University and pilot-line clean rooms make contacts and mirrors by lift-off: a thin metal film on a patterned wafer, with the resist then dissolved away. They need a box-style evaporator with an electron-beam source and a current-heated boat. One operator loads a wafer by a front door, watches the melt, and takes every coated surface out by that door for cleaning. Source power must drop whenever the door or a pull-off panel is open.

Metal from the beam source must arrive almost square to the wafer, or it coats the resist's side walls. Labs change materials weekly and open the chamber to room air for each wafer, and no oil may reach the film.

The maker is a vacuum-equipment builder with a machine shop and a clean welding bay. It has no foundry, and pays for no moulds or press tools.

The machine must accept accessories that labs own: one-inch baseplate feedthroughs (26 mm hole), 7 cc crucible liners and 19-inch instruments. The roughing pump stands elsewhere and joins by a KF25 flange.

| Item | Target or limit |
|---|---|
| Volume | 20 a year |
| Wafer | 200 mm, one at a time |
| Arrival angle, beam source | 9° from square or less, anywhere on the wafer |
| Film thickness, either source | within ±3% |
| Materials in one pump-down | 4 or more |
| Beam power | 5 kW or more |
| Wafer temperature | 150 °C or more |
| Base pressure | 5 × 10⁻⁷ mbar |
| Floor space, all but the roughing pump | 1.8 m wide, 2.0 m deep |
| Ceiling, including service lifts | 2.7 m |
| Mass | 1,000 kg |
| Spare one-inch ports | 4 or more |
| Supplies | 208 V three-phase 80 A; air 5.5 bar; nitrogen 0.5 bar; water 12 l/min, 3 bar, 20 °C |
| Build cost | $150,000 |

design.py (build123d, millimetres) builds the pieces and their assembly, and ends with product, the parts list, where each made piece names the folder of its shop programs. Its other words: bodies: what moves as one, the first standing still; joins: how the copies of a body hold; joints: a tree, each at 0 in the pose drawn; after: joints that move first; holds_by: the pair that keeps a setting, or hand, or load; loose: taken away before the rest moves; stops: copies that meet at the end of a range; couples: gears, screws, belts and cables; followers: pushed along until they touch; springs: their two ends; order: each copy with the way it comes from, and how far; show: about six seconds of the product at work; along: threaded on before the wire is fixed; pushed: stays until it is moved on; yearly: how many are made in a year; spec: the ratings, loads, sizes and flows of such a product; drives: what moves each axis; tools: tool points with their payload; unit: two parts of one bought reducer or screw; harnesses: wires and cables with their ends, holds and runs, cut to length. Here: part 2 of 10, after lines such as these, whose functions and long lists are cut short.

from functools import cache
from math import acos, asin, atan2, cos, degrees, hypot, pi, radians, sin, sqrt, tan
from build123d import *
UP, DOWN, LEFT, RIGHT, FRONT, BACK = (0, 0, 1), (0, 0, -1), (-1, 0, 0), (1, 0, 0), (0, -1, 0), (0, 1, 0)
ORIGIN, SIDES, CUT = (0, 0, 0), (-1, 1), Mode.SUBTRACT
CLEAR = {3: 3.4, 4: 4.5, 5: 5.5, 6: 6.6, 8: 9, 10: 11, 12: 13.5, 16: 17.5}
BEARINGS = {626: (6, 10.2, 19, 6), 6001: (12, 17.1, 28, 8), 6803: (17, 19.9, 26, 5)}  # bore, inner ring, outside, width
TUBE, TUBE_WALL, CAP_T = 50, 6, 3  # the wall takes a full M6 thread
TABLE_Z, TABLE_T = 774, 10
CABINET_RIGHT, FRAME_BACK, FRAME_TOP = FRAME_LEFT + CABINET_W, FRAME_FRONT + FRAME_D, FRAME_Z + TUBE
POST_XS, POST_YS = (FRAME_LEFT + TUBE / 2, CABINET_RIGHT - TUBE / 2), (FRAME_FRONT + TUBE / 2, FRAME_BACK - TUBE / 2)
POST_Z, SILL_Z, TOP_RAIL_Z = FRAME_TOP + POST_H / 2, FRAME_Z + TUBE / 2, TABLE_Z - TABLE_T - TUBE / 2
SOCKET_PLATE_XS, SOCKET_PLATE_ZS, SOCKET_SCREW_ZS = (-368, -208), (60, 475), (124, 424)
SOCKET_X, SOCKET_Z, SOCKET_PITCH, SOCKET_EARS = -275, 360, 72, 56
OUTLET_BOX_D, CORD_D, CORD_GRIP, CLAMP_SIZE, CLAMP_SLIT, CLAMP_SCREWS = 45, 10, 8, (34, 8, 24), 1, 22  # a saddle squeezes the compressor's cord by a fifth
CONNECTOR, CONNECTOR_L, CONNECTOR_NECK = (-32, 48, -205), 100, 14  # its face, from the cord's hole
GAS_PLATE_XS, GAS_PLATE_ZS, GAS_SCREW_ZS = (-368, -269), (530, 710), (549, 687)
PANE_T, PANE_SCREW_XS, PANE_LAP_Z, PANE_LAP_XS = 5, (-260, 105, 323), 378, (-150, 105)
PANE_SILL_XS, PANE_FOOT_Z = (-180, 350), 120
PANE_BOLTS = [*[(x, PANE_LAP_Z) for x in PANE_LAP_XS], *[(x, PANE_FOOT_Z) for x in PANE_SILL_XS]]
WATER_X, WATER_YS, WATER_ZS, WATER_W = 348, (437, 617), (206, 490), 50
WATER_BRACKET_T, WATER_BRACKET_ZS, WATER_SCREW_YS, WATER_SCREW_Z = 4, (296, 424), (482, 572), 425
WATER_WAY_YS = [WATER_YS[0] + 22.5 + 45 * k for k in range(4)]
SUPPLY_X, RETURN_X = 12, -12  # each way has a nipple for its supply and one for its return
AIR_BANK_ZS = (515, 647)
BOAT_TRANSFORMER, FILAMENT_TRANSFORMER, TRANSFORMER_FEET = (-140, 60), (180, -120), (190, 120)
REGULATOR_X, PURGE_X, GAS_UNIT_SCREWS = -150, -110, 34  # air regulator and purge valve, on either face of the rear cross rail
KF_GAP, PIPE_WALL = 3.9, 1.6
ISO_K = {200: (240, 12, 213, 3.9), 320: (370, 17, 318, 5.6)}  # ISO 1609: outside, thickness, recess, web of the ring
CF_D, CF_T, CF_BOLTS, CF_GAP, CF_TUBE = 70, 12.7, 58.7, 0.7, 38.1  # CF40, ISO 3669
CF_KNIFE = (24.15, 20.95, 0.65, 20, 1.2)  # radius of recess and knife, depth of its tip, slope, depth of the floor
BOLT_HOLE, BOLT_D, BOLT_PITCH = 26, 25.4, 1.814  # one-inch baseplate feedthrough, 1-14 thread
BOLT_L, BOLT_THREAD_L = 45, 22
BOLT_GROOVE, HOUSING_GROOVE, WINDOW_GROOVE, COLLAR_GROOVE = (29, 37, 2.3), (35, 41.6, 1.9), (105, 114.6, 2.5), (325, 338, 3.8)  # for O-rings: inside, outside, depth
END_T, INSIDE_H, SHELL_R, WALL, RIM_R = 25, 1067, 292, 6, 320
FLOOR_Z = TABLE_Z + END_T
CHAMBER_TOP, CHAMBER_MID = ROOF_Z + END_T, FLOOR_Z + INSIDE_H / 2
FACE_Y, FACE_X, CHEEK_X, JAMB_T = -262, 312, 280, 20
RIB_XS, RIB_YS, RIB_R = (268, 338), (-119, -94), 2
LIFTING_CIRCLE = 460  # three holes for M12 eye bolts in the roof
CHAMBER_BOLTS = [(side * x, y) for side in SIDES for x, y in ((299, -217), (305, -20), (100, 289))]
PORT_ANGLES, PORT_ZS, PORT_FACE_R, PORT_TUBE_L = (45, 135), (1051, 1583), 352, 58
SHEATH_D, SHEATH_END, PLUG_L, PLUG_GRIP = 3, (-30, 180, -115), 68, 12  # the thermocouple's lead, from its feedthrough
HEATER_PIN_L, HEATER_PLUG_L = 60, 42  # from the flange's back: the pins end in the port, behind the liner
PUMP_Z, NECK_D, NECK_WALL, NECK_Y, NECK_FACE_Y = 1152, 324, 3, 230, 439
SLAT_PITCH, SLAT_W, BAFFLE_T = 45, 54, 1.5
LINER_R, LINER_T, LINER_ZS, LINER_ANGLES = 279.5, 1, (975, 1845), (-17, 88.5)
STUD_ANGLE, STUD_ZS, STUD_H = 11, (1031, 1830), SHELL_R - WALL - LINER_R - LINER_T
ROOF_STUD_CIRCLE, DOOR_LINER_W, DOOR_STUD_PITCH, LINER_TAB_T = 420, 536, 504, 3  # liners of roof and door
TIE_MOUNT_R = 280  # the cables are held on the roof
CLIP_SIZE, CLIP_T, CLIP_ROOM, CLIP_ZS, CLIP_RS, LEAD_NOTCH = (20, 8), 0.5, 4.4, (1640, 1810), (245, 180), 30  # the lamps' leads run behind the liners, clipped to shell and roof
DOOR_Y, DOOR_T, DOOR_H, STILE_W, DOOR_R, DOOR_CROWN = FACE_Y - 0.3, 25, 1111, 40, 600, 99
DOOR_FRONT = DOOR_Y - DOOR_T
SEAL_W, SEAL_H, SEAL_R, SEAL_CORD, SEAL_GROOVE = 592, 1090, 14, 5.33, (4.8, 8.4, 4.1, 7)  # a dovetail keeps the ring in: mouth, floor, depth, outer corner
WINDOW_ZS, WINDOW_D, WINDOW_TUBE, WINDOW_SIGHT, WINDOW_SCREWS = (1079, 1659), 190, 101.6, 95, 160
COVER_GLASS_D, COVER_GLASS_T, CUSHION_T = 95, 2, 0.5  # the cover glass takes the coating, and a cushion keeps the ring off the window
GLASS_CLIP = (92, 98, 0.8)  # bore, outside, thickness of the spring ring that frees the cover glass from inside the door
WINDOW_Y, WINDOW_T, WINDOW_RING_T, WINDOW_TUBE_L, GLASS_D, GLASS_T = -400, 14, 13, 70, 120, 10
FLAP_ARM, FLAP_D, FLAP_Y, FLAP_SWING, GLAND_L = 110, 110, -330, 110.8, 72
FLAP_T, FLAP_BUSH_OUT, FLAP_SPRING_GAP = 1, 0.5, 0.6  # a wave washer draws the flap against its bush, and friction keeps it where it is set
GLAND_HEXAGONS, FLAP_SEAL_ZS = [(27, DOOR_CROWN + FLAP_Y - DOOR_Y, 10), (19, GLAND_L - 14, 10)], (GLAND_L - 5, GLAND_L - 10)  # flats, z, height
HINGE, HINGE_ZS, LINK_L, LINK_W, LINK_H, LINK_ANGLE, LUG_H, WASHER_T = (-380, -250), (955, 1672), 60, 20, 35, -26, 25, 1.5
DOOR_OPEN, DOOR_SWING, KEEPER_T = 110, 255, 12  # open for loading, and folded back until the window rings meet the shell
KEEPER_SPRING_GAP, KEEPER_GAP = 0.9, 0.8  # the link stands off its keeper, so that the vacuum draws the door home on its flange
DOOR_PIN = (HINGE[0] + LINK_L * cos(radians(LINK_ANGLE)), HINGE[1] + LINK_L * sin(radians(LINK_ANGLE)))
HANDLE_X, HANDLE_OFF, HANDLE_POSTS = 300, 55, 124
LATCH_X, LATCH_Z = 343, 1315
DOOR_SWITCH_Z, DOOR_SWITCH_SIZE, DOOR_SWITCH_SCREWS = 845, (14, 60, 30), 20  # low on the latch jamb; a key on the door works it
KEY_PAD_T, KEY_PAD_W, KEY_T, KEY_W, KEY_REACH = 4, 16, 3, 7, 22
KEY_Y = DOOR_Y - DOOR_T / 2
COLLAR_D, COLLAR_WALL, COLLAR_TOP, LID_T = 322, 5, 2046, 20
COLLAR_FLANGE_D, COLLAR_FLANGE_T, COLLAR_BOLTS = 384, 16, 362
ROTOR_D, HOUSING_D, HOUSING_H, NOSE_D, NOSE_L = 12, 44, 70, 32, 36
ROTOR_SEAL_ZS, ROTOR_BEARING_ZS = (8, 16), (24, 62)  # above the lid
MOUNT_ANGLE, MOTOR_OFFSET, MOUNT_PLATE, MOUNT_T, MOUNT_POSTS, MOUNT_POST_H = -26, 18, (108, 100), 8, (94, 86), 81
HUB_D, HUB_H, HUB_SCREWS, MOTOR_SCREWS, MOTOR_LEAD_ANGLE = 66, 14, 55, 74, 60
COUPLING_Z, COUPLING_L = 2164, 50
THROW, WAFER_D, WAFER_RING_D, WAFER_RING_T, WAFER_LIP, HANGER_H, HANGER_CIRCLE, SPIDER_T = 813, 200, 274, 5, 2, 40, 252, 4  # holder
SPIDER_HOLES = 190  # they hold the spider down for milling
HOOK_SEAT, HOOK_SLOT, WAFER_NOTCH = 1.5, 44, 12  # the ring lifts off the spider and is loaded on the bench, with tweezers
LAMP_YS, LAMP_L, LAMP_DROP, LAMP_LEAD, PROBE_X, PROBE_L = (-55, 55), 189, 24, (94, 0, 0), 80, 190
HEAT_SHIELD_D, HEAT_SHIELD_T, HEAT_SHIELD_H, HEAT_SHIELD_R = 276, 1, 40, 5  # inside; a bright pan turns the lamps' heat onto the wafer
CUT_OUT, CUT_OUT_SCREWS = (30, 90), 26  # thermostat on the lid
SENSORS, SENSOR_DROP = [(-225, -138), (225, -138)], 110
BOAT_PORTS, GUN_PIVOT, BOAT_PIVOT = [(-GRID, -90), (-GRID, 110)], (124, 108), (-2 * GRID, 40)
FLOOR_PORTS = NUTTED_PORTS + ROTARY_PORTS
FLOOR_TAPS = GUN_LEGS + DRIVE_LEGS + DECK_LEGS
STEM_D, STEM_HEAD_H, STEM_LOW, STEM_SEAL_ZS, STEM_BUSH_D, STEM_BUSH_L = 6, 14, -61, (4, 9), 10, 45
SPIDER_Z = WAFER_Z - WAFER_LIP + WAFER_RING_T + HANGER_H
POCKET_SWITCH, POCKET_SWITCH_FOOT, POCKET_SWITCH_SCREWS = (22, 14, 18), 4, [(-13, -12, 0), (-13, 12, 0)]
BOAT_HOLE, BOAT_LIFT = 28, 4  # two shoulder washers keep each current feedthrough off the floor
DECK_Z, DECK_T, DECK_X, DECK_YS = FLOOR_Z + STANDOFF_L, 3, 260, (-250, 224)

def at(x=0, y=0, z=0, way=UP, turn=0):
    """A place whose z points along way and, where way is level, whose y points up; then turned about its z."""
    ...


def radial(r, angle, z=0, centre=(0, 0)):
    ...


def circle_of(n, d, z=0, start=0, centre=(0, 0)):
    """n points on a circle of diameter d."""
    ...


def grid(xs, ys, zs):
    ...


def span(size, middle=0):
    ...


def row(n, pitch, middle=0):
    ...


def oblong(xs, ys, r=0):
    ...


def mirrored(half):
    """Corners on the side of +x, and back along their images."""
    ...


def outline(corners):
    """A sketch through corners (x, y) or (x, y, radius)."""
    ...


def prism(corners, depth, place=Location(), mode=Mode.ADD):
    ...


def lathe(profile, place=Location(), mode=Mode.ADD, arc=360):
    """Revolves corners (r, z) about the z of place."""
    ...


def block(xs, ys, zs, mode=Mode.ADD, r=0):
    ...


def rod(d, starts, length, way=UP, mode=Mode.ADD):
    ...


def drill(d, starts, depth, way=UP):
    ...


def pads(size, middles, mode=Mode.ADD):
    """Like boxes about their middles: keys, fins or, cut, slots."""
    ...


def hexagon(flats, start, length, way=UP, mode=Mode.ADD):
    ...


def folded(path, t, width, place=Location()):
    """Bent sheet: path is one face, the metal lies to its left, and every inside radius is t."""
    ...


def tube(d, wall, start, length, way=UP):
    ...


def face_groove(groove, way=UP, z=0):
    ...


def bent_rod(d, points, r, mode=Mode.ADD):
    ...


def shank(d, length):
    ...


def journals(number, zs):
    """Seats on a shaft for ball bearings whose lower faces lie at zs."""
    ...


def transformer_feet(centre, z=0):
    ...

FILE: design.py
@cache
def saddle_screws(y):
    return grid(span(CLAMP_SCREWS), [y], [CLAMP_SIZE[2] / 2])


@cache
def make_outlet_box():
    """Covers the socket's terminals; its tail is the seat of the cord clamp."""
    w, _, length = CLAMP_SIZE
    seat = Vector(0, -SOCKET_PITCH, -OUTLET_BOX_D)
    with BuildPart() as piece:
        block(span(70), (-38, 38), (-OUTLET_BOX_D, 0), r=5)
        drill(49, ORIGIN, OUTLET_BOX_D - 3, DOWN)
        block(span(w), (CLAMP_SLIT / 2 - SOCKET_PITCH, -36), (-OUTLET_BOX_D, length - OUTLET_BOX_D), r=1)
        drill(CORD_GRIP, tuple(seat), length)
        drill(3, [tuple(seat + p) for p in saddle_screws(0)], 10, BACK)
        drill(3, grid(span(SOCKET_EARS), [0], [0]), 10, DOWN)
    return piece.part


@cache
def make_cord_saddle():
    """About the cord's axis; two screws draw it against the outlet box's seat."""
    w, h, length = CLAMP_SIZE
    with BuildPart() as piece:
        block(span(w), (-h, -CLAMP_SLIT / 2), (0, length), r=1)
        drill(CORD_GRIP, ORIGIN, length)
        drill(CLEAR[3], saddle_screws(-h), h, BACK)
        drill(6.5, saddle_screws(-h), h / 2, BACK)
    return piece.part


@cache
def make_outlet_cord():
    x, y, z = CONNECTOR
    with BuildPart() as piece:
        bent_rod(CORD_D, [(0, -OUTLET_BOX_D - 5, 0), (0, y - 6, 0), (x, y, z + CONNECTOR_L + 16), (x, y, z + CONNECTOR_L - CONNECTOR_NECK)], 32)
    return piece.part


@cache
def make_compressor_outlet():
    """Locking connector that hangs on the cord: nose, fluted grip and cord clamp."""
    shoulder = CONNECTOR_L - CONNECTOR_NECK
    with BuildPart() as piece:
        lathe([(0, 0), (22, 0, 3), (22, 36), (25, 38), (25, shoulder, 3), (0, shoulder)])
        drill(3, circle_of(18, 52, 42), 38)
        block(span(40), span(20), (shoulder, CONNECTOR_L), r=6)
        rod(7, grid(span(24), [10], [shoulder + CONNECTOR_NECK / 2]), 2, BACK)
        drill(CORD_GRIP, (0, 0, shoulder), CONNECTOR_NECK)
        pads((2, 8, 24), [at(*radial(11, a), turn=a) for a in (90, 210, 330)], CUT)
    return piece.part


@cache
def make_upper_pane():
    left, right, top, low = GAS_PLATE_XS[0], CABINET_RIGHT - 6, TABLE_Z + 2, PANE_LAP_Z - 14
    inner, gas, socket = CABINET_RIGHT - TUBE - 18, GAS_PLATE_XS[1] + 8, SOCKET_PLATE_XS[1] + 3
    with BuildPart() as piece:
        prism([(left, top, 2), (left, GAS_PLATE_ZS[1] + 8, 2), (gas, GAS_PLATE_ZS[1] + 8, 4), (gas, SOCKET_PLATE_ZS[1] + 3, 2), (socket, SOCKET_PLATE_ZS[1] + 3, 3), (socket, low, 2),
               (inner, low, 2), (inner, WATER_ZS[1] - 30, 4), (right, WATER_ZS[1] - 30, 2), (right, top, 2)], PANE_T)
        block((inner - 60, inner + 14), (AIR_BANK_ZS[0] - 12, AIR_BANK_ZS[1] + 30), (0, PANE_T), CUT, r=8)  # the air tubes and gauge cables leave here
        drill(6, grid(PANE_SCREW_XS, [TABLE_Z - TABLE_T / 2], [0]), PANE_T)
        drill(7.5, grid(POST_XS[1:], GAS_SCREW_ZS, [0]) + grid(PANE_LAP_XS, [PANE_LAP_Z], [0]), PANE_T)
    return piece.part


@cache
def make_lower_pane():
    with BuildPart() as piece:
        block((SOCKET_PLATE_XS[1] + 3, CABINET_RIGHT - TUBE - 2), (FRAME_TOP, PANE_LAP_Z + 14), (0, PANE_T), r=2)
        block((130, 200), (225, 290), (0, PANE_T), CUT, r=15)  # the water hoses enter here
        drill(7.5, [(*p, 0) for p in PANE_BOLTS], PANE_T)
    return piece.part


def make_pane_cleat():
    """Ties the lower pane's foot to the rear sill; about its screw."""
    rise = PANE_FOOT_Z - SILL_Z
    with BuildPart() as cleat:
        block(span(24), (-12, rise + 12), (0, PANE_T), r=3)
        drill(CLEAR[6], grid([0], (0, rise), [0]), PANE_T)
    return cleat.part


@cache
def make_water_bracket():
    """About its outer corner, against the post."""
    x, low, high = WATER_X + WATER_W / 2, WATER_BRACKET_ZS[0] - 18, WATER_BRACKET_ZS[1] + 18
    with BuildPart() as piece:
        folded([(0, WATER_YS[1] - 20 - FRAME_BACK), (0, 0), (CABINET_RIGHT - 8 - x, 0)], WATER_BRACKET_T, high - low, Pos(0, 0, low))
        drill(CLEAR[6], grid([POST_XS[1] - x], [0], WATER_BRACKET_ZS), WATER_BRACKET_T, BACK)
        drill(CLEAR[6], [(0, y - FRAME_BACK, WATER_SCREW_Z) for y in WATER_SCREW_YS], WATER_BRACKET_T, RIGHT)
    return piece.part


@cache
def make_water_regulator():
    """The lower gallery feeds the supply nipples; each return rises through its sight tube to the upper gallery."""
    low, high = WATER_ZS
    with BuildPart() as piece:
        for zs in ((low, low + 80), (high - 80, high)):
            block(span(WATER_W), WATER_YS, zs, r=2)
        block(span(WATER_W - 4), (WATER_YS[1] - 6, WATER_YS[1]), WATER_ZS)
        drill(13, (0, WATER_YS[1], low + 40), 14, FRONT)
        drill(16, (SUPPLY_X - 2, WATER_YS[1] - 3, low + 40), 167, FRONT)
        drill(9, grid([SUPPLY_X], WATER_WAY_YS, [low]), 40)
        drill(9, grid([RETURN_X], WATER_WAY_YS, [low]), 64)
        pads((10 - RETURN_X, 10, 10), grid([RETURN_X / 2], WATER_WAY_YS, [low + 64]), CUT)
        drill(9, grid([0], WATER_WAY_YS, [low + 64]), high - low - 104)
        drill(13, (0, WATER_YS[1], high - 40), 170, FRONT)
        drill(30, grid([0], WATER_WAY_YS, [high]), 1, DOWN)
        for y in WATER_WAY_YS:
            hexagon(8, (0, y, high), 7, DOWN, CUT)
        rod(7, grid(span(WATER_W - 14), WATER_YS[1:], (low + 68, high - 68)), 2, BACK)
        rod(15, grid((SUPPLY_X, RETURN_X), WATER_WAY_YS, [low]), 24, DOWN)
        drill(5, grid((SUPPLY_X, RETURN_X), WATER_WAY_YS[1::2], [low]), 24, DOWN)  # the two spare ways are capped
        drill(6, grid([WATER_W / 2], WATER_SCREW_YS, [WATER_SCREW_Z]), 12, LEFT)
        for knob in [at(*p, RIGHT) for p in grid([WATER_W / 2], WATER_WAY_YS, (WATER_ZS[0] + 36, WATER_ZS[1] - 24))]:
            lathe([(0, 0), (13, 0), (13, 8), (19, 8), (19, 24), (14, 54, 5), (0, 54)], knob)
            drill(8, [tuple((knob * Pos(*p)).position) for p in circle_of(6, 38, 26)], 28, RIGHT)
    return piece.part


@cache
def make_water_barb():
    with BuildPart() as piece:
        hexagon(27, ORIGIN, 9)
        lathe([(0, 9), (9, 9), (9, 34), (10, 34), (9, 41), (10, 41), (8.5, 48), (0, 48)])
        drill(13, ORIGIN, 48)
    return piece.part


@cache
def make_flow_switch():
    with BuildPart() as piece:
        block(span(32), span(32), (0, 48), r=4)
        lathe([(0, 14), (13, 14), (13, 42), (7, 44), (7, 76), (0, 76)], at(0, 0, 30, LEFT))
        rod(12, (-69, 0, 30), 28, DOWN)
        drill(24, ORIGIN, 48)
    return piece.part


@cache
def make_air_valve_bank():
    """Eight solenoid valves on a manifold, about the middle of its mounting face."""
    length = AIR_BANK_ZS[1] - AIR_BANK_ZS[0]
    with BuildPart() as piece:
        block(span(38), span(length + 20), (0, 16), r=2)
        pads((38, 12, 36), grid([0], row(8, 14), [34]))
        tube(9, 2.5, grid([-19], row(8, 14), (24, 42)), 5, LEFT)
        tube(10, 3, (19, 56, 8), 8, RIGHT)  # supply
        drill(CLEAR[5], grid([0], span(length), [0]), 16)
        drill(10, grid([0], span(length), [16]), 6, DOWN)
    return piece.part


def gas_unit():
    """Bracket, body and two push-in fittings."""
    block(span(50), (-75, 12), (0, 2), r=3)
    block(span(40), (-75, -45), (2, 42), r=3)
    tube(10, 3, (-32, -60, 22), 64, RIGHT)
    drill(CLEAR[5], grid(span(GAS_UNIT_SCREWS), [0], [0]), 2)


@cache
def make_air_regulator():
    """Filter and regulator on its bracket, about the middle of the two screws."""
    with BuildPart() as piece:
        gas_unit()
        rod(28, (0, -45, 22), 28, BACK)  # knob
        lathe([(0, 0), (17, 0), (17, 55, 10), (4, 55), (4, 65), (0, 65)], at(0, -75, 22, FRONT))  # bowl and drain
        rod(28, (0, -60, 42), 12)  # gauge
    return piece.part


@cache
def make_purge_valve():
    with BuildPart() as piece:
        gas_unit()
        block(span(22), (-45, -15), (7, 37), r=3)  # coil
    return piece.part


@cache
def make_transformer(height):
    w, d = TRANSFORMER_FEET
    with BuildPart() as piece:
        block(span(w + 24), span(d + 30), (0, 3), r=4)
        block(span(w - 30), span(d + 50), (3, height), r=8)
        rod(20, grid(span(70), [0], [height]), 25)
        drill(CLEAR[6], transformer_feet((0, 0)), 3)
    return piece.part


@cache
def make_boat_thyristor():
    with BuildPart() as piece:
        block(span(74), (-95, 15), (0, 3), r=2)
        block(span(74), (-95, -12), (3, 45), r=2)
        drill(CLEAR[5], grid(span(56), [0], [0]), 3)
    return piece.part


@cache
def make_duct(length, width, height, screw_pitch):
    """Slotted wiring duct along x."""
    with BuildPart() as piece:
        block(span(length), span(width), (0, height))
        block(span(length), span(width - 4), (2, height), CUT)
        pads((4, width, height - 22), grid(row(int(length / 12.5) - 1, 12.5), [0], [height / 2 + 3]), CUT)
        drill(CLEAR[5], grid(span(screw_pitch), [0], [0]), 2)
    return piece.part


@cache
def make_earth_bar():
    with BuildPart() as piece:
        block(span(50), (-16, 24), (0, 3), r=2)
        drill(CLEAR[6], ORIGIN, 3)
    return piece.part


@cache
def make_earth_stud():
    with BuildPart() as piece:
        lathe([(0, 0), (5, 0), (5, 0.8), (3, 0.8), (3, 15.5), (2.5, 16), (0, 16)])
    return piece.part


# ---------------------------------------------------------------- Chamber and door


def chamber_end():
    """The D-shaped outline of floor and roof, notched for the ribs."""
    rod(2 * RIM_R, ORIGIN, END_T)
    block(span(2 * RIM_R), (-RIM_R, RIB_YS[1]), (0, END_T), CUT)
    block(span(2 * RIB_XS[0] + 2 * RIB_R), RIB_YS, (0, END_T))
    block(span(2 * FACE_X), (FACE_Y, RIB_YS[0]), (0, END_T))
    for side in SIDES:
        block([side * x for x in RIB_XS], RIB_YS, (0, END_T), CUT, RIB_R)


@cache
def make_chamber_floor():
    with BuildPart() as piece:
        chamber_end()
        drill(BOLT_HOLE, [(*p, 0) for p in FLOOR_PORTS], END_T)
        drill(BOAT_HOLE, [(*p, 0) for p in BOAT_PORTS], END_T)
        drill(CLEAR[8], [(*p, 0) for p in CHAMBER_BOLTS], END_T)
        drill(6, [(*p, END_T) for p in FLOOR_TAPS], 12, DOWN)
        drill(4, [tuple((switch_seat() * Pos(x, y, -TABLE_Z)).position) for x, y, _ in POCKET_SWITCH_SCREWS], 11, DOWN)
    return piece.part


@cache
def make_chamber_roof():
    with BuildPart() as piece:
        chamber_end()
        drill(COLLAR_D - 2 * COLLAR_WALL, ORIGIN, END_T)
        drill(8, circle_of(12, COLLAR_BOLTS, END_T, 15), 18, DOWN)
        drill(12, circle_of(3, LIFTING_CIRCLE, END_T, -90), 19, DOWN)
        drill(BOLT_HOLE, [(*p, 0) for p in SENSORS], END_T)
        drill(4, radial(TIE_MOUNT_R, PORT_ANGLES[0], END_T), 10, DOWN)
    return piece.part


@cache
def make_tie_mount():
    with BuildPart() as piece:
        block((-7, 19), span(16), (0, 6), r=3)
        block((8, 14), span(16), (1.5, 4), CUT)
        drill(CLEAR[4], ORIGIN, 6)
        drill(9, (0, 0, 3), 3)
    return piece.part


@cache
def make_chamber_shell():
    past = degrees(asin(-RIB_YS[1] / SHELL_R))
    with BuildPart() as piece:
        lathe(oblong((SHELL_R - WALL, SHELL_R), (0, INSIDE_H)), at(turn=-past), arc=180 + 2 * past)
        drill(NECK_D + 0.2, (0, 0, PUMP_Z - FLOOR_Z), RIM_R, BACK)
        for angle in PORT_ANGLES:
            drill(CF_TUBE + 0.2, [(0, 0, z - FLOOR_Z) for z in PORT_ZS], RIM_R, radial(1, angle))
    return piece.part


@cache
def make_chamber_rib():
    with BuildPart() as piece:
        block(span(RIB_XS[1] - RIB_XS[0]), span(RIB_YS[1] - RIB_YS[0]), (0, CHAMBER_TOP - TABLE_Z), r=RIB_R)
    return piece.part


@cache
def make_chamber_cheek():
    with BuildPart() as piece:
        block(span(WALL), (0, RIB_YS[0] - FACE_Y - JAMB_T), (0, INSIDE_H))
    return piece.part


@cache
def make_hinge_jamb():
    with BuildPart() as piece:
        block((0, FACE_X - CHEEK_X), (0, JAMB_T), (0, INSIDE_H))
    return piece.part


@cache
def make_latch_jamb():
    with BuildPart() as piece:
        block((0, FACE_X - CHEEK_X), (0, JAMB_T), (0, INSIDE_H))
        drill(5, grid([FACE_X - CHEEK_X], [JAMB_T / 2], span(22, LATCH_Z - FLOOR_Z)), 11, LEFT)
        drill(4, grid([FACE_X - CHEEK_X], [JAMB_T / 2], span(DOOR_SWITCH_SCREWS, DOOR_SWITCH_Z - FLOOR_Z)), 11, LEFT)
    return piece.part


def iso_flange(size, tube_d, wall):
    """ISO-K flange with its front face on z = 0, a claw groove and a socket for the tube behind."""
    d, t, recess, _ = ISO_K[size]
    bore, socket = tube_d / 2 - wall, tube_d / 2 + 0.1
    step = [(bore, -4.5), (recess / 2, -4.5)] if recess / 2 > bore else []
    lathe([*step, (recess / 2, 0), (d / 2, 0, 0.5), (d / 2, -t, 0.5), (d / 2 - 2.5, -t), (d / 2 - 2.5, 2 - t), (d / 2 - 7.5, 2 - t), (d / 2 - 7.5, -t), (socket, -t), (socket, 4 - t), (bore, 4 - t)])


@cache
def make_pump_neck():
    with BuildPart() as piece:
        tube(NECK_D, NECK_WALL, ORIGIN, NECK_FACE_Y - ISO_K[320][1] + 4 - NECK_Y)
    return piece.part


@cache
def make_neck_flange():
    with BuildPart() as piece:
        iso_flange(320, NECK_D, NECK_WALL)
    return piece.part


@cache
def make_baffle_ring():
    with BuildPart() as piece:
        rod(NECK_D - 2 * NECK_WALL - 0.2, ORIGIN, 3)
        drill(260, ORIGIN, 3)
    return piece.part


def baffle_slat(length):
    folded([(0, -8), (0, 4), (SLAT_W * cos(pi / 4), 4 + SLAT_W * sin(pi / 4))][::-1], BAFFLE_T, length, at(-length / 2, 0, 0, RIGHT))


@cache
def make_long_baffle_slat():
    with BuildPart() as piece:
        baffle_slat(276)
    return piece.part


@cache
def make_short_baffle_slat():
    with BuildPart() as piece:
        baffle_slat(222)
    return piece.part


@cache
def make_port_tube():
    with BuildPart() as piece:
        tube(CF_TUBE, PIPE_WALL, ORIGIN, PORT_TUBE_L)
    return piece.part


def cf_flange():
    """CF40 with its front face on z = 0: knife edge, gasket recess and six bolt holes."""
    wall, tip, tip_z, slope, floor = CF_KNIFE
    lathe([(0, -CF_T), (CF_D / 2, -CF_T, 0.6), (CF_D / 2, 0, 0.6), (wall, 0), (wall, -tip_z - (wall - tip) * tan(radians(slope)), 0.5), (tip, -tip_z), (tip - 0.2, -floor), (0, -floor)])
    drill(6.7, circle_of(6, CF_BOLTS, 0, 30), CF_T, DOWN)


@cache
def make_port_flange():
    with BuildPart() as piece:
        cf_flange()
        drill(CF_TUBE - 2 * PIPE_WALL, ORIGIN, CF_T, DOWN)
        drill(CF_TUBE + 0.1, (0, 0, -CF_T), 4.7)
    return piece.part


@cache
def make_port_blank():
    with BuildPart() as piece:
        cf_flange()
    return piece.part


@cache
def make_heater_feedthrough():
    """The thermocouple's pair leaves it in a stiff sheath."""
    x, _, z = SHEATH_END
    with BuildPart() as piece:
        cf_flange()
        rod(26, (0, 0, -CF_T), 14, DOWN)
        rod(3, circle_of(4, 14, -CF_T), HEATER_PIN_L)
        rod(21, (0, 0, -CF_T), HEATER_PIN_L - 4)  # four-bore ceramic over the pins
        block((-4.5, 11), span(26), (-CF_T - HEATER_PLUG_L, -CF_T - 14), r=3)  # the plug's earthed shell shrouds the mains pins
        bent_rod(SHEATH_D, [(-7, 0, -CF_T), (-7, 0, -35), (x, 0, z), SHEATH_END], 25)
    return piece.part


@cache
def make_thermocouple_plug():
    """Plug and jack as one; the sheath is crimped in at the top."""
    with BuildPart() as piece:
        prism(mirrored([(5, 0), (12.7, -9, 2), (12.7, 9 - PLUG_L, 2), (5, -PLUG_L)]), 12.7, at(0, 6.35, 0, FRONT))
        pads((30, 1, 0.6), grid([0], span(12.7), [-PLUG_L / 2]), CUT)
        drill(4, grid([0], [6.35], row(4, 15, -PLUG_L / 2)), 1, FRONT)
        drill(SHEATH_D, ORIGIN, PLUG_GRIP, DOWN)
    return piece.part


@cache
def make_liner_stud():
    with BuildPart() as piece:
        lathe([(0, 0), (7, 0), (7, STUD_H), (1.9, STUD_H), (1.9, STUD_H + 1.5), (2.5, STUD_H + 1.5), (2.5, 16.5), (2, 17), (0, 17)])
    return piece.part


def liner(ports):
    """The right half, rolled, notched for the pump neck."""
    first, last = LINER_ANGLES
    lathe(oblong((LINER_R, LINER_R + LINER_T), (0, LINER_ZS[1] - LINER_ZS[0])), at(turn=first), arc=last - first)
    lathe(oblong((LINER_R - 1, SHELL_R), (0, PUMP_Z + NECK_D / 2 + 6 - LINER_ZS[0])), at(turn=53), CUT, 40)
    drill(44, [(0, 0, z - LINER_ZS[0]) for z in ports], SHELL_R, radial(1, PORT_ANGLES[0]))
    drill(6.5, [(0, 0, z - LINER_ZS[0]) for z in STUD_ZS], SHELL_R, radial(1, STUD_ANGLE))


@cache
def make_right_liner():
    with BuildPart() as piece:
        liner(PORT_ZS[:1])  # it is shut before the lamps' feedthrough
    return piece.part


@cache
def make_left_liner():
    with BuildPart() as piece:
        liner(PORT_ZS)
        mirror(about=Plane.YZ, mode=Mode.REPLACE)
    return piece.part


@cache
def make_roof_liner():
    with BuildPart() as piece:
        rod(2 * LINER_R - 5, ORIGIN, LINER_T)
        block(span(2 * DECK_X), (0, RIM_R), (0, LINER_T), Mode.INTERSECT)
        prism([(-DECK_X, 0), (-DECK_X, DECK_YS[0], 5), (DECK_X, DECK_YS[0], 5), (DECK_X, 0)], LINER_T)
        drill(COLLAR_D - 2 * COLLAR_WALL, ORIGIN, LINER_T)
        drill(44, [(*p, 0) for p in SENSORS], LINER_T)
        drill(6.5, circle_of(4, ROOF_STUD_CIRCLE), LINER_T)
        drill(LEAD_NOTCH, radial(LINER_R, PORT_ANGLES[0]), LINER_T)
    return piece.part

@cache
def make_door_liner():
    """Lies flat, with the machine's height along y."""
    with BuildPart() as piece:
        block(span(DOOR_LINER_W), LINER_ZS, (0, LINER_T), r=5)
        drill(WINDOW_TUBE, grid([0], WINDOW_ZS, [0]), LINER_T)
        drill(6.5, grid(span(DOOR_STUD_PITCH), STUD_ZS, [0]), LINER_T)
    return piece.part


@cache
def make_liner_tab():
    """About its stud; the square end is welded to the door's stile."""
    reach = FACE_X - STILE_W - DOOR_STUD_PITCH / 2
    with BuildPart() as piece:
        prism([(-10, -10, 5), (reach, -10), (reach, 10), (-10, 10, 5)], LINER_TAB_T)
    return piece.part


@cache
def make_liner_nut():
    with BuildPart() as piece:
        lathe([(2.5, 0), (5, 0), (5, 6.5), (10, 6.5), (10, 11.5), (2.5, 11.5)])
    return piece.part


def seal_mouth():
    """Width, height and corner radius of the groove's outer and inner edge; the dovetail cutter enters at the corners."""
    mouth, _, _, corner = SEAL_GROOVE
    return (SEAL_W + mouth, SEAL_H + mouth, corner), (SEAL_W - mouth, SEAL_H - mouth, SEAL_R - mouth / 2)


def dovetail(middle):
    """The groove's section on a straight run, in corners (across, y)."""
    mouth, floor, deep, _ = SEAL_GROOVE
    return [(middle + across, y) for across, y in mirrored([(mouth / 2, 0), (floor / 2, -deep)])]


def door_segment(r, t):
    rod(2 * r, (0, DOOR_R - DOOR_CROWN, 0), t)
    block(span(2 * DOOR_R), (-DOOR_T, 2 * DOOR_R), (0, t), CUT)


@cache
def make_door_end():
    with BuildPart() as piece:
        door_segment(DOOR_R, END_T)
        block(span(2 * FACE_X), (-DOOR_T, 0), (0, END_T))
        outer, inner = (outline(oblong(span(w), span(h), r)) for w, h, r in seal_mouth())
        extrude(at(0, 0, DOOR_H / 2, FRONT) * (outer - inner), amount=SEAL_GROOVE[2], dir=FRONT, mode=CUT)
        prism([(y, z) for z, y in dovetail((DOOR_H - SEAL_H) / 2)], SEAL_W - 2 * SEAL_R, at(SEAL_R - SEAL_W / 2, 0, 0, RIGHT), CUT)
        drill(10, (0, -DOOR_CROWN * 2 / 3, 0), 19)  # for an eye bolt
    return piece.part


@cache
def make_door_stile():
    with BuildPart() as piece:
        block((-STILE_W, 0), (-DOOR_T, 0), span(DOOR_H - 2 * END_T))
        prism(dovetail(SEAL_W / 2 - FACE_X), DOOR_H - 2 * END_T, Pos(0, 0, END_T - DOOR_H / 2), CUT)
    return piece.part


@cache
def make_door_skin():
    half = degrees(acos((DOOR_R - DOOR_CROWN + DOOR_T) / (DOOR_R - WALL)))
    with BuildPart() as piece:
        lathe(oblong((DOOR_R - WALL, DOOR_R), span(DOOR_H - 2 * END_T)), at(0, DOOR_R - DOOR_CROWN, turn=-90 - half), arc=2 * half)
        drill(WINDOW_TUBE + 0.2, [(0, 0, z - CHAMBER_MID) for z in WINDOW_ZS], DOOR_CROWN + 1, FRONT)
        drill(16.2, [(0, 0, z + FLAP_ARM - CHAMBER_MID) for z in WINDOW_ZS], DOOR_CROWN + 1, FRONT)
    return piece.part


@cache
def make_door_stiffener():
    with BuildPart() as piece:
        door_segment(DOOR_R - WALL, 10)
        for side in SIDES:
            block((side * (CHEEK_X - 16), side * FACE_X), (-DOOR_CROWN, 0), (0, 10), CUT)
    return piece.part


@cache
def make_door_seal():
    with BuildPart() as piece:
        with BuildSketch(Plane.XZ) as cord:
            with Locations((SEAL_W / 2, 0)):
                Circle(SEAL_CORD / 2)
        sweep(cord.sketch, outline([(SEAL_W / 2, 0), *oblong(span(-SEAL_W), span(-SEAL_H), SEAL_R)][1:] + [(SEAL_W / 2, 0)]).wire())
    return piece.part


@cache
def make_window_tube():
    with BuildPart() as piece:
        tube(WINDOW_TUBE, 3, ORIGIN, WINDOW_TUBE_L)
    return piece.part


@cache
def make_window_flange():
    """Its sealing face lies on z = 0."""
    bore, socket = WINDOW_TUBE / 2 - 3, WINDOW_TUBE / 2 + 0.1
    with BuildPart() as piece:
        lathe([(bore, 0), (WINDOW_D / 2, 0, 1), (WINDOW_D / 2, -WINDOW_T, 2), (socket, -WINDOW_T), (socket, 4 - WINDOW_T), (bore, 4 - WINDOW_T)])
        face_groove(WINDOW_GROOVE, DOWN)
        drill(GLASS_CLIP[1], (0, 0, -COVER_GLASS_T), 1.1, DOWN)
        drill(CLEAR[5], circle_of(6, WINDOW_SCREWS), WINDOW_T, DOWN)
        drill(10, circle_of(6, WINDOW_SCREWS, -WINDOW_T), 4)
    return piece.part


@cache
def make_window_glass():
    with BuildPart() as piece:
        rod(GLASS_D, ORIGIN, GLASS_T)
    return piece.part


@cache
def make_cover_glass():
    with BuildPart() as piece:
        rod(COVER_GLASS_D, ORIGIN, COVER_GLASS_T)
    return piece.part


def make_glass_clip():
    bore, outside, t = GLASS_CLIP
    with BuildPart() as clip:
        lathe(oblong((bore / 2, outside / 2), (0, t)), at(turn=100), arc=340)
    return clip.part


@cache
def make_window_ring():
    seat = GLASS_T + 0.2 + CUSHION_T
    with BuildPart() as piece:
        lathe([(GLASS_D / 2 + 0.4, 0), (WINDOW_D / 2, 0, 1), (WINDOW_D / 2, WINDOW_RING_T, 2), (WINDOW_SIGHT / 2, WINDOW_RING_T, 1), (WINDOW_SIGHT / 2, seat), (GLASS_D / 2 + 0.4, seat)])
        drill(5, circle_of(6, WINDOW_SCREWS), 8.5)
        for angle in span(26, 180):
            drill(4, radial(WINDOW_D / 2, angle, WINDOW_RING_T / 2), 6, radial(-1, angle))
    return piece.part


def shaft_seal_grooves(d, cord, zs, squeeze=0.15):
    for z in zs:
        drill(d + 2 * (1 - squeeze) * cord, (0, 0, z - 0.65 * cord), 1.3 * cord)


@cache
def make_flap_gland():
    """Welded into the door; its inner end lies on z = 0."""
    skin = GLAND_HEXAGONS[0][1]
    with BuildPart() as piece:
        lathe([(0, 0), (8, 0), (8, skin), (9, skin), (9, GLAND_L - 12), (8, GLAND_L - 12), (8, GLAND_L), (0, GLAND_L)])
        for flats, z, height in GLAND_HEXAGONS:
            hexagon(flats, (0, 0, z), height)
        drill(STEM_D + 0.3, ORIGIN, GLAND_L)
        drill(STEM_BUSH_D, ORIGIN, STEM_BUSH_L - FLAP_BUSH_OUT)
        shaft_seal_grooves(STEM_D, 1.5, FLAP_SEAL_ZS)
    return piece.part


@cache
def make_flap_shaft():
    groove = GLAND_L + FLAP_SPRING_GAP - 0.1
    with BuildPart() as piece:
        lathe([(0, -4), (2.975, -4), (2.975, groove), (2.5, groove), (2.5, groove + 0.8), (2.975, groove + 0.8), (2.975, 99), (2.4, 100), (0, 100)])
    return piece.part


@cache
def make_window_flap():
    with BuildPart() as piece:
        rod(FLAP_D, (0, -FLAP_ARM, 0), FLAP_T)
        block(span(20), (-FLAP_ARM, 10), (0, FLAP_T), r=8)
        drill(6, ORIGIN, FLAP_T)
    return piece.part


@cache
def make_flap_lever():
    with BuildPart() as piece:
        lathe([(0, 0), (11, 0, 2), (11, 44, 5), (0, 44)])
        rod(6, (0, 0, 32), 48, FRONT)
        with Locations((0, -54, 32)):
            Sphere(9)
        drill(6, ORIGIN, 24)
        drill(4, (0, 0, 10), 11, BACK)
    return piece.part


@cache
def make_chamber_lug():
    """About the hinge's axis."""
    front, reach = FACE_Y - HINGE[1], -FACE_X - HINGE[0]
    with BuildPart() as piece:
        prism([(front, front, 3), (reach, front), (reach, front + JAMB_T), (reach - 20, -front), (front, -front, 3)], LUG_H)
        drill(10, ORIGIN, LUG_H)
    return piece.part


@cache
def make_door_lug():
    with BuildPart() as piece:
        block((-12, -FACE_X - DOOR_PIN[0]), (DOOR_FRONT - DOOR_PIN[1], DOOR_Y - 1 - DOOR_PIN[1]), (0, LUG_H))
        drill(10, ORIGIN, LUG_H)
    return piece.part


@cache
def make_hinge_link():
    """Its two pins let the door follow its seal, as far as the wave washer under the keeper's screw gives."""
    half = LINK_W / 2
    with BuildPart() as piece:
        prism([(-half, -half, 4), (LINK_L + half, -half, 9), (LINK_L + half, half, 9), (-half, half, 4)], LINK_H)
        drill(10, [ORIGIN, (LINK_L, 0, 0)], LINK_H)
        drill(8, (LINK_L / 2, -LINK_W / 2, LINK_H / 2), LINK_W, BACK)
    return piece.part


@cache
def make_hinge_keeper():
    """About the door's pin: a foot on the door's face, and an arm along the link."""
    face, foot, slope = DOOR_FRONT - DOOR_PIN[1], STILE_W - 10 - FACE_X - DOOR_PIN[0], radians(LINK_ANGLE)
    arm = LINK_W / 2 + KEEPER_GAP
    knees = [((y * cos(slope) + off) / sin(slope), y) for y, off in ((face, arm), (face - KEEPER_T, LINK_W / 2 + KEEPER_T))]
    tips = [radial(off, LINK_ANGLE - 90, 0, radial(-48, LINK_ANGLE))[:2] for off in (arm, LINK_W / 2 + KEEPER_T)]
    screw = radial(-LINK_L / 2, LINK_ANGLE, LINK_H / 2)
    with BuildPart() as piece:
        prism([(foot, face), (*knees[0], 8), tips[0], tips[1], knees[1], (foot, face - KEEPER_T)], LINK_H)
        drill(CLEAR[8], screw, 30, radial(1, LINK_ANGLE - 90))
    return piece.part


@cache
def make_hinge_pin():
    grip = -(LINK_H + WASHER_T + LUG_H + 0.3)
    with BuildPart() as piece:
        lathe([(0, 2.5), (8, 2.5, 1), (8, 0), (4.975, 0), (4.975, grip), (4.5, grip), (4.5, grip - 1.15), (4.975, grip - 1.15), (4.975, grip - 3), (4.4, grip - 4), (0, grip - 4)])
    return piece.part


@cache
def make_handle_post():
    with BuildPart() as piece:
        lathe([(0, 0), (6, 0), (6, HANDLE_OFF - 8), (4, HANDLE_OFF - 8), (4, HANDLE_OFF), (0, HANDLE_OFF)])
    return piece.part


@cache
def make_handle_bar():
    with BuildPart() as piece:
        lathe([(0, -72), (7, -72), (8, -71), (8, 71), (7, 72), (0, 72)])
        drill(8, grid([0], [0], span(HANDLE_POSTS)), 8, BACK)
    return piece.part


@cache
def make_latch_keeper():
    """The pawl climbs a ramp and draws the door onto its seal."""
    with BuildPart() as piece:
        prism([(2, -12), (16, -12), (16, 12), (2, 12), (0, 4), (0, -4)], 15, at(way=RIGHT))
    return piece.part


@cache
def make_door_switch():
    """About the jamb's front edge. Its contacts close only while the door's key is in the slot."""
    t, length, h = DOOR_SWITCH_SIZE
    with BuildPart() as switch:
        block((0, t), (0, length), span(h), r=2)
        block(span(KEY_T + 3, KEY_PAD_T + KEY_T / 2), (0, KEY_REACH + 2), span(KEY_W + 3), CUT)
        drill(CLEAR[4], grid([0], [JAMB_T / 2], span(DOOR_SWITCH_SCREWS)), t, RIGHT)
        drill(8, grid([t], [JAMB_T / 2], span(DOOR_SWITCH_SCREWS)), 5, LEFT)
    return switch.part


@cache
def make_switch_key():
    """Welded to the door, so that it cannot be taken off to cheat the switch."""
    tip = FACE_Y + KEY_REACH - KEY_Y
    with BuildPart() as key:
        block(span(KEY_PAD_W), span(KEY_PAD_W), (0, KEY_PAD_T + KEY_T), r=2)
        block((0, tip), span(KEY_W), (KEY_PAD_T, KEY_PAD_T + KEY_T), r=1.5)
        block((tip - 9, tip - 3), span(KEY_W / 2), (KEY_PAD_T, KEY_PAD_T + KEY_T), CUT)
    return key.part


@cache
def make_latch_body():
    """About the pawl's axis, in the plane of the chamber's face."""
    jamb = FACE_X - LATCH_X
    with BuildPart() as piece:
        prism([(jamb, 0), (-12, 0), (-12, -20), (13, -20, 3), (13, JAMB_T, 6), (jamb, JAMB_T)], 40, Pos(0, 0, -20))
        drill(8, (0, -20, 0), 18, BACK)
        drill(CLEAR[5], grid([jamb], [JAMB_T / 2], span(22)), 8, RIGHT)
        drill(10, grid([jamb + 8], [JAMB_T / 2], span(22)), 40, RIGHT)
    return piece.part


@cache
def make_latch_pawl():
    with BuildPart() as piece:
        block((-28, 10), span(20), (0, 6), r=6)
        for side in SIDES:
            prism([(side * 3, 0), (side * 10, 0), (side * 10, 1.5)], 38, at(-28, 0, 0, RIGHT), CUT)
        rod(7.9, ORIGIN, 17, DOWN)
        block(span(6), span(28), (6, 22), r=2)
    return piece.part


# ---------------------------------------------------------------- Collar, rotation, lamps and crystal heads


@cache
def make_collar_flange():
    bore, socket, t = COLLAR_D / 2 - COLLAR_WALL, COLLAR_D / 2 + 0.1, COLLAR_FLANGE_T
    with BuildPart() as piece:
        lathe([(bore, 0), (COLLAR_FLANGE_D / 2, 0), (COLLAR_FLANGE_D / 2, t, 1), (socket, t), (socket, t - 4), (bore, t - 4)])
        face_groove(COLLAR_GROOVE)
        drill(CLEAR[8], circle_of(12, COLLAR_BOLTS, 0, 15), t)
    return piece.part


@cache
def make_collar_tube():
    with BuildPart() as piece:
        tube(COLLAR_D, COLLAR_WALL, ORIGIN, COLLAR_TOP - LID_T - CHAMBER_TOP - COLLAR_FLANGE_T + 4)
    return piece.part


def lamp_screws(ys, z=0):
    return grid(span(LAMP_L - 40), ys, [z])


@cache
def make_collar_lid():
    with BuildPart() as piece:
        lathe([(NOSE_D / 2 + 0.5, 0), (COLLAR_D / 2, 0), (COLLAR_D / 2, LID_T, 1.5), (NOSE_D / 2 + 0.5, LID_T)])
        drill(6, lamp_screws([y + 12 for y in LAMP_YS]), 13)
        drill(5, (PROBE_X, 0, 0), 11)
        drill(4, grid(span(CUT_OUT_SCREWS, CUT_OUT[0]), CUT_OUT[1:], [LID_T]), 11, DOWN)
    return piece.part


@cache
def make_rotary_housing():
    """Baseplate bolt 32 with two shaft seals under two ball bearings; its seat lies on z = 0."""
    nose, bore, seat = NOSE_D / 2, ROTOR_D / 2 + 0.1, BEARINGS[6001][2] / 2
    with BuildPart() as piece:
        lathe([(nose - 1, -NOSE_L), (nose, 1 - NOSE_L), (nose, 0), (HOUSING_D / 2, 0), (HOUSING_D / 2, HOUSING_H - 0.5),
               (HOUSING_D / 2 - 0.5, HOUSING_H), (seat + 0.5, HOUSING_H), (seat, HOUSING_H - 0.5), (seat, ROTOR_BEARING_ZS[0]), (12, ROTOR_BEARING_ZS[0]), (12, ROTOR_BEARING_ZS[0] - 2),
               (bore, ROTOR_BEARING_ZS[0] - 2), (bore, -NOSE_L)])
        face_groove(HOUSING_GROOVE)
        shaft_seal_grooves(ROTOR_D, 2, ROTOR_SEAL_ZS)
    return piece.part


@cache
def make_bearing_spacer():
    _, _, outside, width = BEARINGS[6001]
    with BuildPart() as piece:
        tube(outside - 0.1, 1.95, ORIGIN, ROTOR_BEARING_ZS[1] - ROTOR_BEARING_ZS[0] - width)
    return piece.part


@cache
def make_bearing_sleeve():
    """Between the inner rings."""
    with BuildPart() as piece:
        tube(16, (16 - ROTOR_D - 0.1) / 2, ORIGIN, ROTOR_BEARING_ZS[1] - ROTOR_BEARING_ZS[0] - BEARINGS[6001][3])
    return piece.part


@cache
def make_rotor_shaft():
    """About the lid's top face. It hangs by a clip on the upper bearing."""
    r, low, top = ROTOR_D / 2, SPIDER_Z + SPIDER_T + 2 - COLLAR_TOP, COUPLING_Z - 3 - COLLAR_TOP
    with BuildPart() as piece:
        lathe([(0, low), (r - 0.8, low), (r, low + 2), (r, top - 0.5), (r - 0.5, top), (0, top)])
        journals(6001, ROTOR_BEARING_ZS)
        lathe(oblong((4.5, r), (HOUSING_H, HOUSING_H + 1.15)), mode=CUT)
        drill(4, (-r, 0, low + 14), ROTOR_D, RIGHT)
        block((r - 1, r), span(ROTOR_D), (top - 20, top), CUT)
    return piece.part


@cache
def make_motor_hub():
    with BuildPart() as piece:
        tube(HUB_D, (HUB_D - HOUSING_D - 0.05) / 2, ORIGIN, HUB_H)
        drill(4, circle_of(4, HUB_SCREWS, 0, 45), HUB_H)
        drill(4, (-HUB_D / 2, 0, HUB_H / 2), HUB_D, RIGHT)
    return piece.part


def mount_posts(z=0):
    return grid(span(MOUNT_POSTS[0], MOTOR_OFFSET), span(MOUNT_POSTS[1]), [z])


def motor_screws(z=0):
    return grid(span(MOTOR_SCREWS, MOTOR_OFFSET), span(MOTOR_SCREWS), [z])


def mount_plate():
    block(span(MOUNT_PLATE[0], MOTOR_OFFSET), span(MOUNT_PLATE[1]), (0, MOUNT_T), r=4)
    drill(23, ORIGIN, MOUNT_T)
    drill(CLEAR[5], mount_posts(), MOUNT_T)


@cache
def make_lower_motor_plate():
    with BuildPart() as piece:
        mount_plate()
        drill(CLEAR[4], circle_of(4, HUB_SCREWS, 0, 45), MOUNT_T)
    return piece.part


@cache
def make_upper_motor_plate():
    with BuildPart() as piece:
        mount_plate()
        drill(6, motor_screws(), MOUNT_T)
    return piece.part


@cache
def make_motor_post():
    with BuildPart() as piece:
        rod(10, ORIGIN, MOUNT_POST_H)
        drill(5, ORIGIN, 11)
        drill(5, (0, 0, MOUNT_POST_H), 11, DOWN)
    return piece.part


@cache
def make_rotation_motor():
    """About its output shaft, which lies off the motor's axis."""
    with BuildPart() as piece:
        block(span(88, MOTOR_OFFSET), span(88), (0, 12), r=7)
        lathe([(0, 0), (46, 0), (46, 50, 4), (43, 57), (33.5, 57), (33.5, 132), (31.5, 133), (31.5, 165, 6), (0, 165)], Pos(MOTOR_OFFSET, 0))
        rod(10, [radial(44, angle, 12, (MOTOR_OFFSET, 0)) for angle in range(0, 360, 90)], 24)  # bosses of the gear case
        drill(11, motor_screws(12), 50)
        drill(CLEAR[6], motor_screws(), 12)
        drill(ROTOR_D + 0.1, ORIGIN, 20)
        rod(12, radial(28, MOTOR_LEAD_ANGLE, 146, (MOTOR_OFFSET, 0)), 10, radial(1, MOTOR_LEAD_ANGLE))
    return piece.part


@cache
def make_output_shaft(d, inside, outside):
    """Stands out toward -z, with a flat for a set screw."""
    with BuildPart() as piece:
        rod(d, (0, 0, -outside), inside + outside)
        block((d * 5 / 12, d), span(d), (-outside, 1.7 * d - outside), CUT)
    return piece.part


@cache
def make_coupling(d, length, bore):
    with BuildPart() as piece:
        tube(d, (d - bore) / 2, (0, 0, -length / 2), length)
        for z in row(3, length / 9):
            lathe(oblong((d / 2 - 1.5, d / 2), span(0.8, z)), mode=CUT)
        drill(4, grid([0], [0], span(0.6 * length)), d / 2, RIGHT)
    return piece.part


@cache
def make_holder_hub():
    with BuildPart() as piece:
        lathe([(0, 0), (9.95, 0), (9.95, SPIDER_T), (16, SPIDER_T), (16, 34, 1), (0, 34)])
        drill(ROTOR_D + 0.03, ORIGIN, 34)
        block((14.5, 16), span(32), (SPIDER_T + 10, 34), CUT)
        drill(4.1, (0, 0, SPIDER_T + 16), 16, RIGHT)
    return piece.part


@cache
def make_holder_spider():
    """The posts' necks slide into three slots, and their heads drop into seats."""
    reach = HANGER_CIRCLE / 2 + 11
    corners = [corner for a in (90, 210, 330) for corner in ((*radial(11, a - 90, 0, radial(reach, a))[:2], 8), (*radial(11, a + 90, 0, radial(reach, a))[:2], 8), (*radial(22, a + 60)[:2], 20))]
    with BuildPart() as piece:
        prism(corners, SPIDER_T)
        drill(20, ORIGIN, SPIDER_T)
        drill(CLEAR[6], circle_of(3, SPIDER_HOLES, 0, 90), SPIDER_T)
        for x, y, _ in circle_of(3, HANGER_CIRCLE, 0, 90):
            block((x - CLEAR[6] / 2, x + HOOK_SLOT), span(CLEAR[6], y), (0, SPIDER_T), CUT, CLEAR[6] / 2)
        drill(10.5, circle_of(3, HANGER_CIRCLE, SPIDER_T, 90), HOOK_SEAT, DOWN)
    return piece.part


def standoff(d, height, stud=9):
    """A post with an M6 stud under it and an M6 hole on top; both are vented."""
    lathe([*shank(6, stud)[:-1], (3, -1.5), (2.3, -1.5), (2.3, 0), (d / 2, 0), (d / 2, height), (0, height)])
    drill(6, (0, 0, height), 12, DOWN)
    drill(1.6, (0, 0, -stud), stud + 4)
    drill(2, grid([-d / 2], [0], (4, height - 11.5)), d, RIGHT)


@cache
def make_holder_post():
    """Screwed into the wafer ring; it hangs in the spider by its head."""
    neck, head = HANGER_H - 3, HANGER_H + SPIDER_T - HOOK_SEAT
    with BuildPart() as post:
        lathe([*shank(6, WAFER_RING_T)[:-1], (3, -1.5), (2.3, -1.5), (2.3, 0), (5, 0), (5, neck), (3, neck), (3, head), (5, head), (5, head + 4), (0, head + 4)])
        drill(3, (-5, 0, HANGER_H / 2), 10, RIGHT)  # for a tommy bar
    return post.part


@cache
def make_wafer_ring():
    """The wafer lies face down on the lip of a pocket for 200 wafers."""
    pocket = WAFER_D / 2 + 0.5
    with BuildPart() as piece:
        lathe([(pocket - 1.5, 0), (WAFER_RING_D / 2, 0), (WAFER_RING_D / 2, WAFER_RING_T), (pocket + 1, WAFER_RING_T), (pocket, WAFER_RING_T - 1), (pocket, WAFER_LIP), (pocket - 3, WAFER_LIP), (pocket - 3, WAFER_LIP - 0.5)])
        drill(WAFER_NOTCH, circle_of(2, WAFER_D), WAFER_RING_T)
        drill(6, circle_of(3, HANGER_CIRCLE, 0, 90), WAFER_RING_T)
    return piece.part


@cache
def make_wafer():
    with BuildPart() as piece:
        rod(WAFER_D, ORIGIN, 0.725)
        prism([(0, 1 - WAFER_D / 2), (-2, -1 - WAFER_D / 2), (2, -1 - WAFER_D / 2)], 1, mode=CUT)
    return piece.part


@cache
def make_lamp_reflector():
    with BuildPart() as piece:
        folded([(32, -38), (21, 0), (-21, 0), (-32, -38)], 1, LAMP_L + 15, at(-(LAMP_L + 15) / 2, 0, 0, RIGHT))
        drill(CLEAR[6], lamp_screws([12]), 1, DOWN)
        drill(8, LAMP_LEAD, 1, DOWN)
    return piece.part


def heat_shield_wall():
    """The inside of the heat shield, from the hole for the shaft to its rim."""
    return [(10, 0), (HEAT_SHIELD_D / 2, 0, HEAT_SHIELD_R), (HEAT_SHIELD_D / 2, HEAT_SHIELD_H)]


def make_heat_shield():
    """It hangs upside down on four posts, and passes through the roof and its liner."""
    (hole, _), (r, _, corner), _ = inside = heat_shield_wall()
    t = HEAT_SHIELD_T
    with BuildPart() as shield:
        lathe([*inside, (r + t, HEAT_SHIELD_H), (r + t, -t, corner + t), (hole, -t)])
        drill(12, (PROBE_X, 0, 0), t, DOWN)
        drill(8, grid(LAMP_LEAD[:1], LAMP_YS, [0]), t, DOWN)
        drill(CLEAR[6], lamp_screws([-y - 12 for y in LAMP_YS]), t, DOWN)
    return shield.part


def make_thermal_cut_out():
    with BuildPart() as thermostat:
        block(span(CUT_OUT_SCREWS + 10), span(12), (0, 1.5), r=5)
        rod(16, ORIGIN, 12)
        rod(4, ORIGIN, 15)  # reset button
        drill(CLEAR[4], grid(span(CUT_OUT_SCREWS), [0], [0]), 1.5)
    return thermostat.part


@cache
def make_lamp_holder():
    with BuildPart() as piece:
        block(span(LAMP_L + 14), span(36), (-2, 0))
        pads((12, 20, LAMP_DROP + 8), grid(span(LAMP_L + 2), [0], [-(LAMP_DROP + 8) / 2]))
        drill(10, (-LAMP_L / 2, 0, -LAMP_DROP), LAMP_L, RIGHT)
        drill(CLEAR[6], lamp_screws([12]), 2, DOWN)
        rod(7, LAMP_LEAD, 8)  # it takes the leads out through reflector and pan
    return piece.part


@cache
def make_quartz_lamp():
    with BuildPart() as piece:
        rod(10, (-LAMP_L / 2, 0, 0), LAMP_L, RIGHT)
    return piece.part


@cache
def make_thermocouple_probe():
    """It hangs from the lid with z downward, and its tip stands over the wafer."""
    with BuildPart() as piece:
        lathe([*shank(5, 7), (0, 0)])
        hexagon(8, ORIGIN, 30)
        drill(1.2, (0, 0, -7), 10)  # vent
        drill(1.2, (0, -4, 3), 8, BACK)
        lathe([(0, 30), (1.5, 30), (1.5, PROBE_L, 1), (0, PROBE_L)])
    return piece.part


def baseplate_bolt(d, height):
    """Head, O-ring groove and threaded shank of a one-inch feedthrough; its seat lies on z = 0."""
    r = BOLT_D / 2
    lathe([(0, -BOLT_L), (r - 1.2, -BOLT_L), (r, 1.2 - BOLT_L), (r, 0), (d / 2, 0), (d / 2, height - 0.5), (d / 2 - 0.5, height), (0, height)])
    face_groove(BOLT_GROOVE)
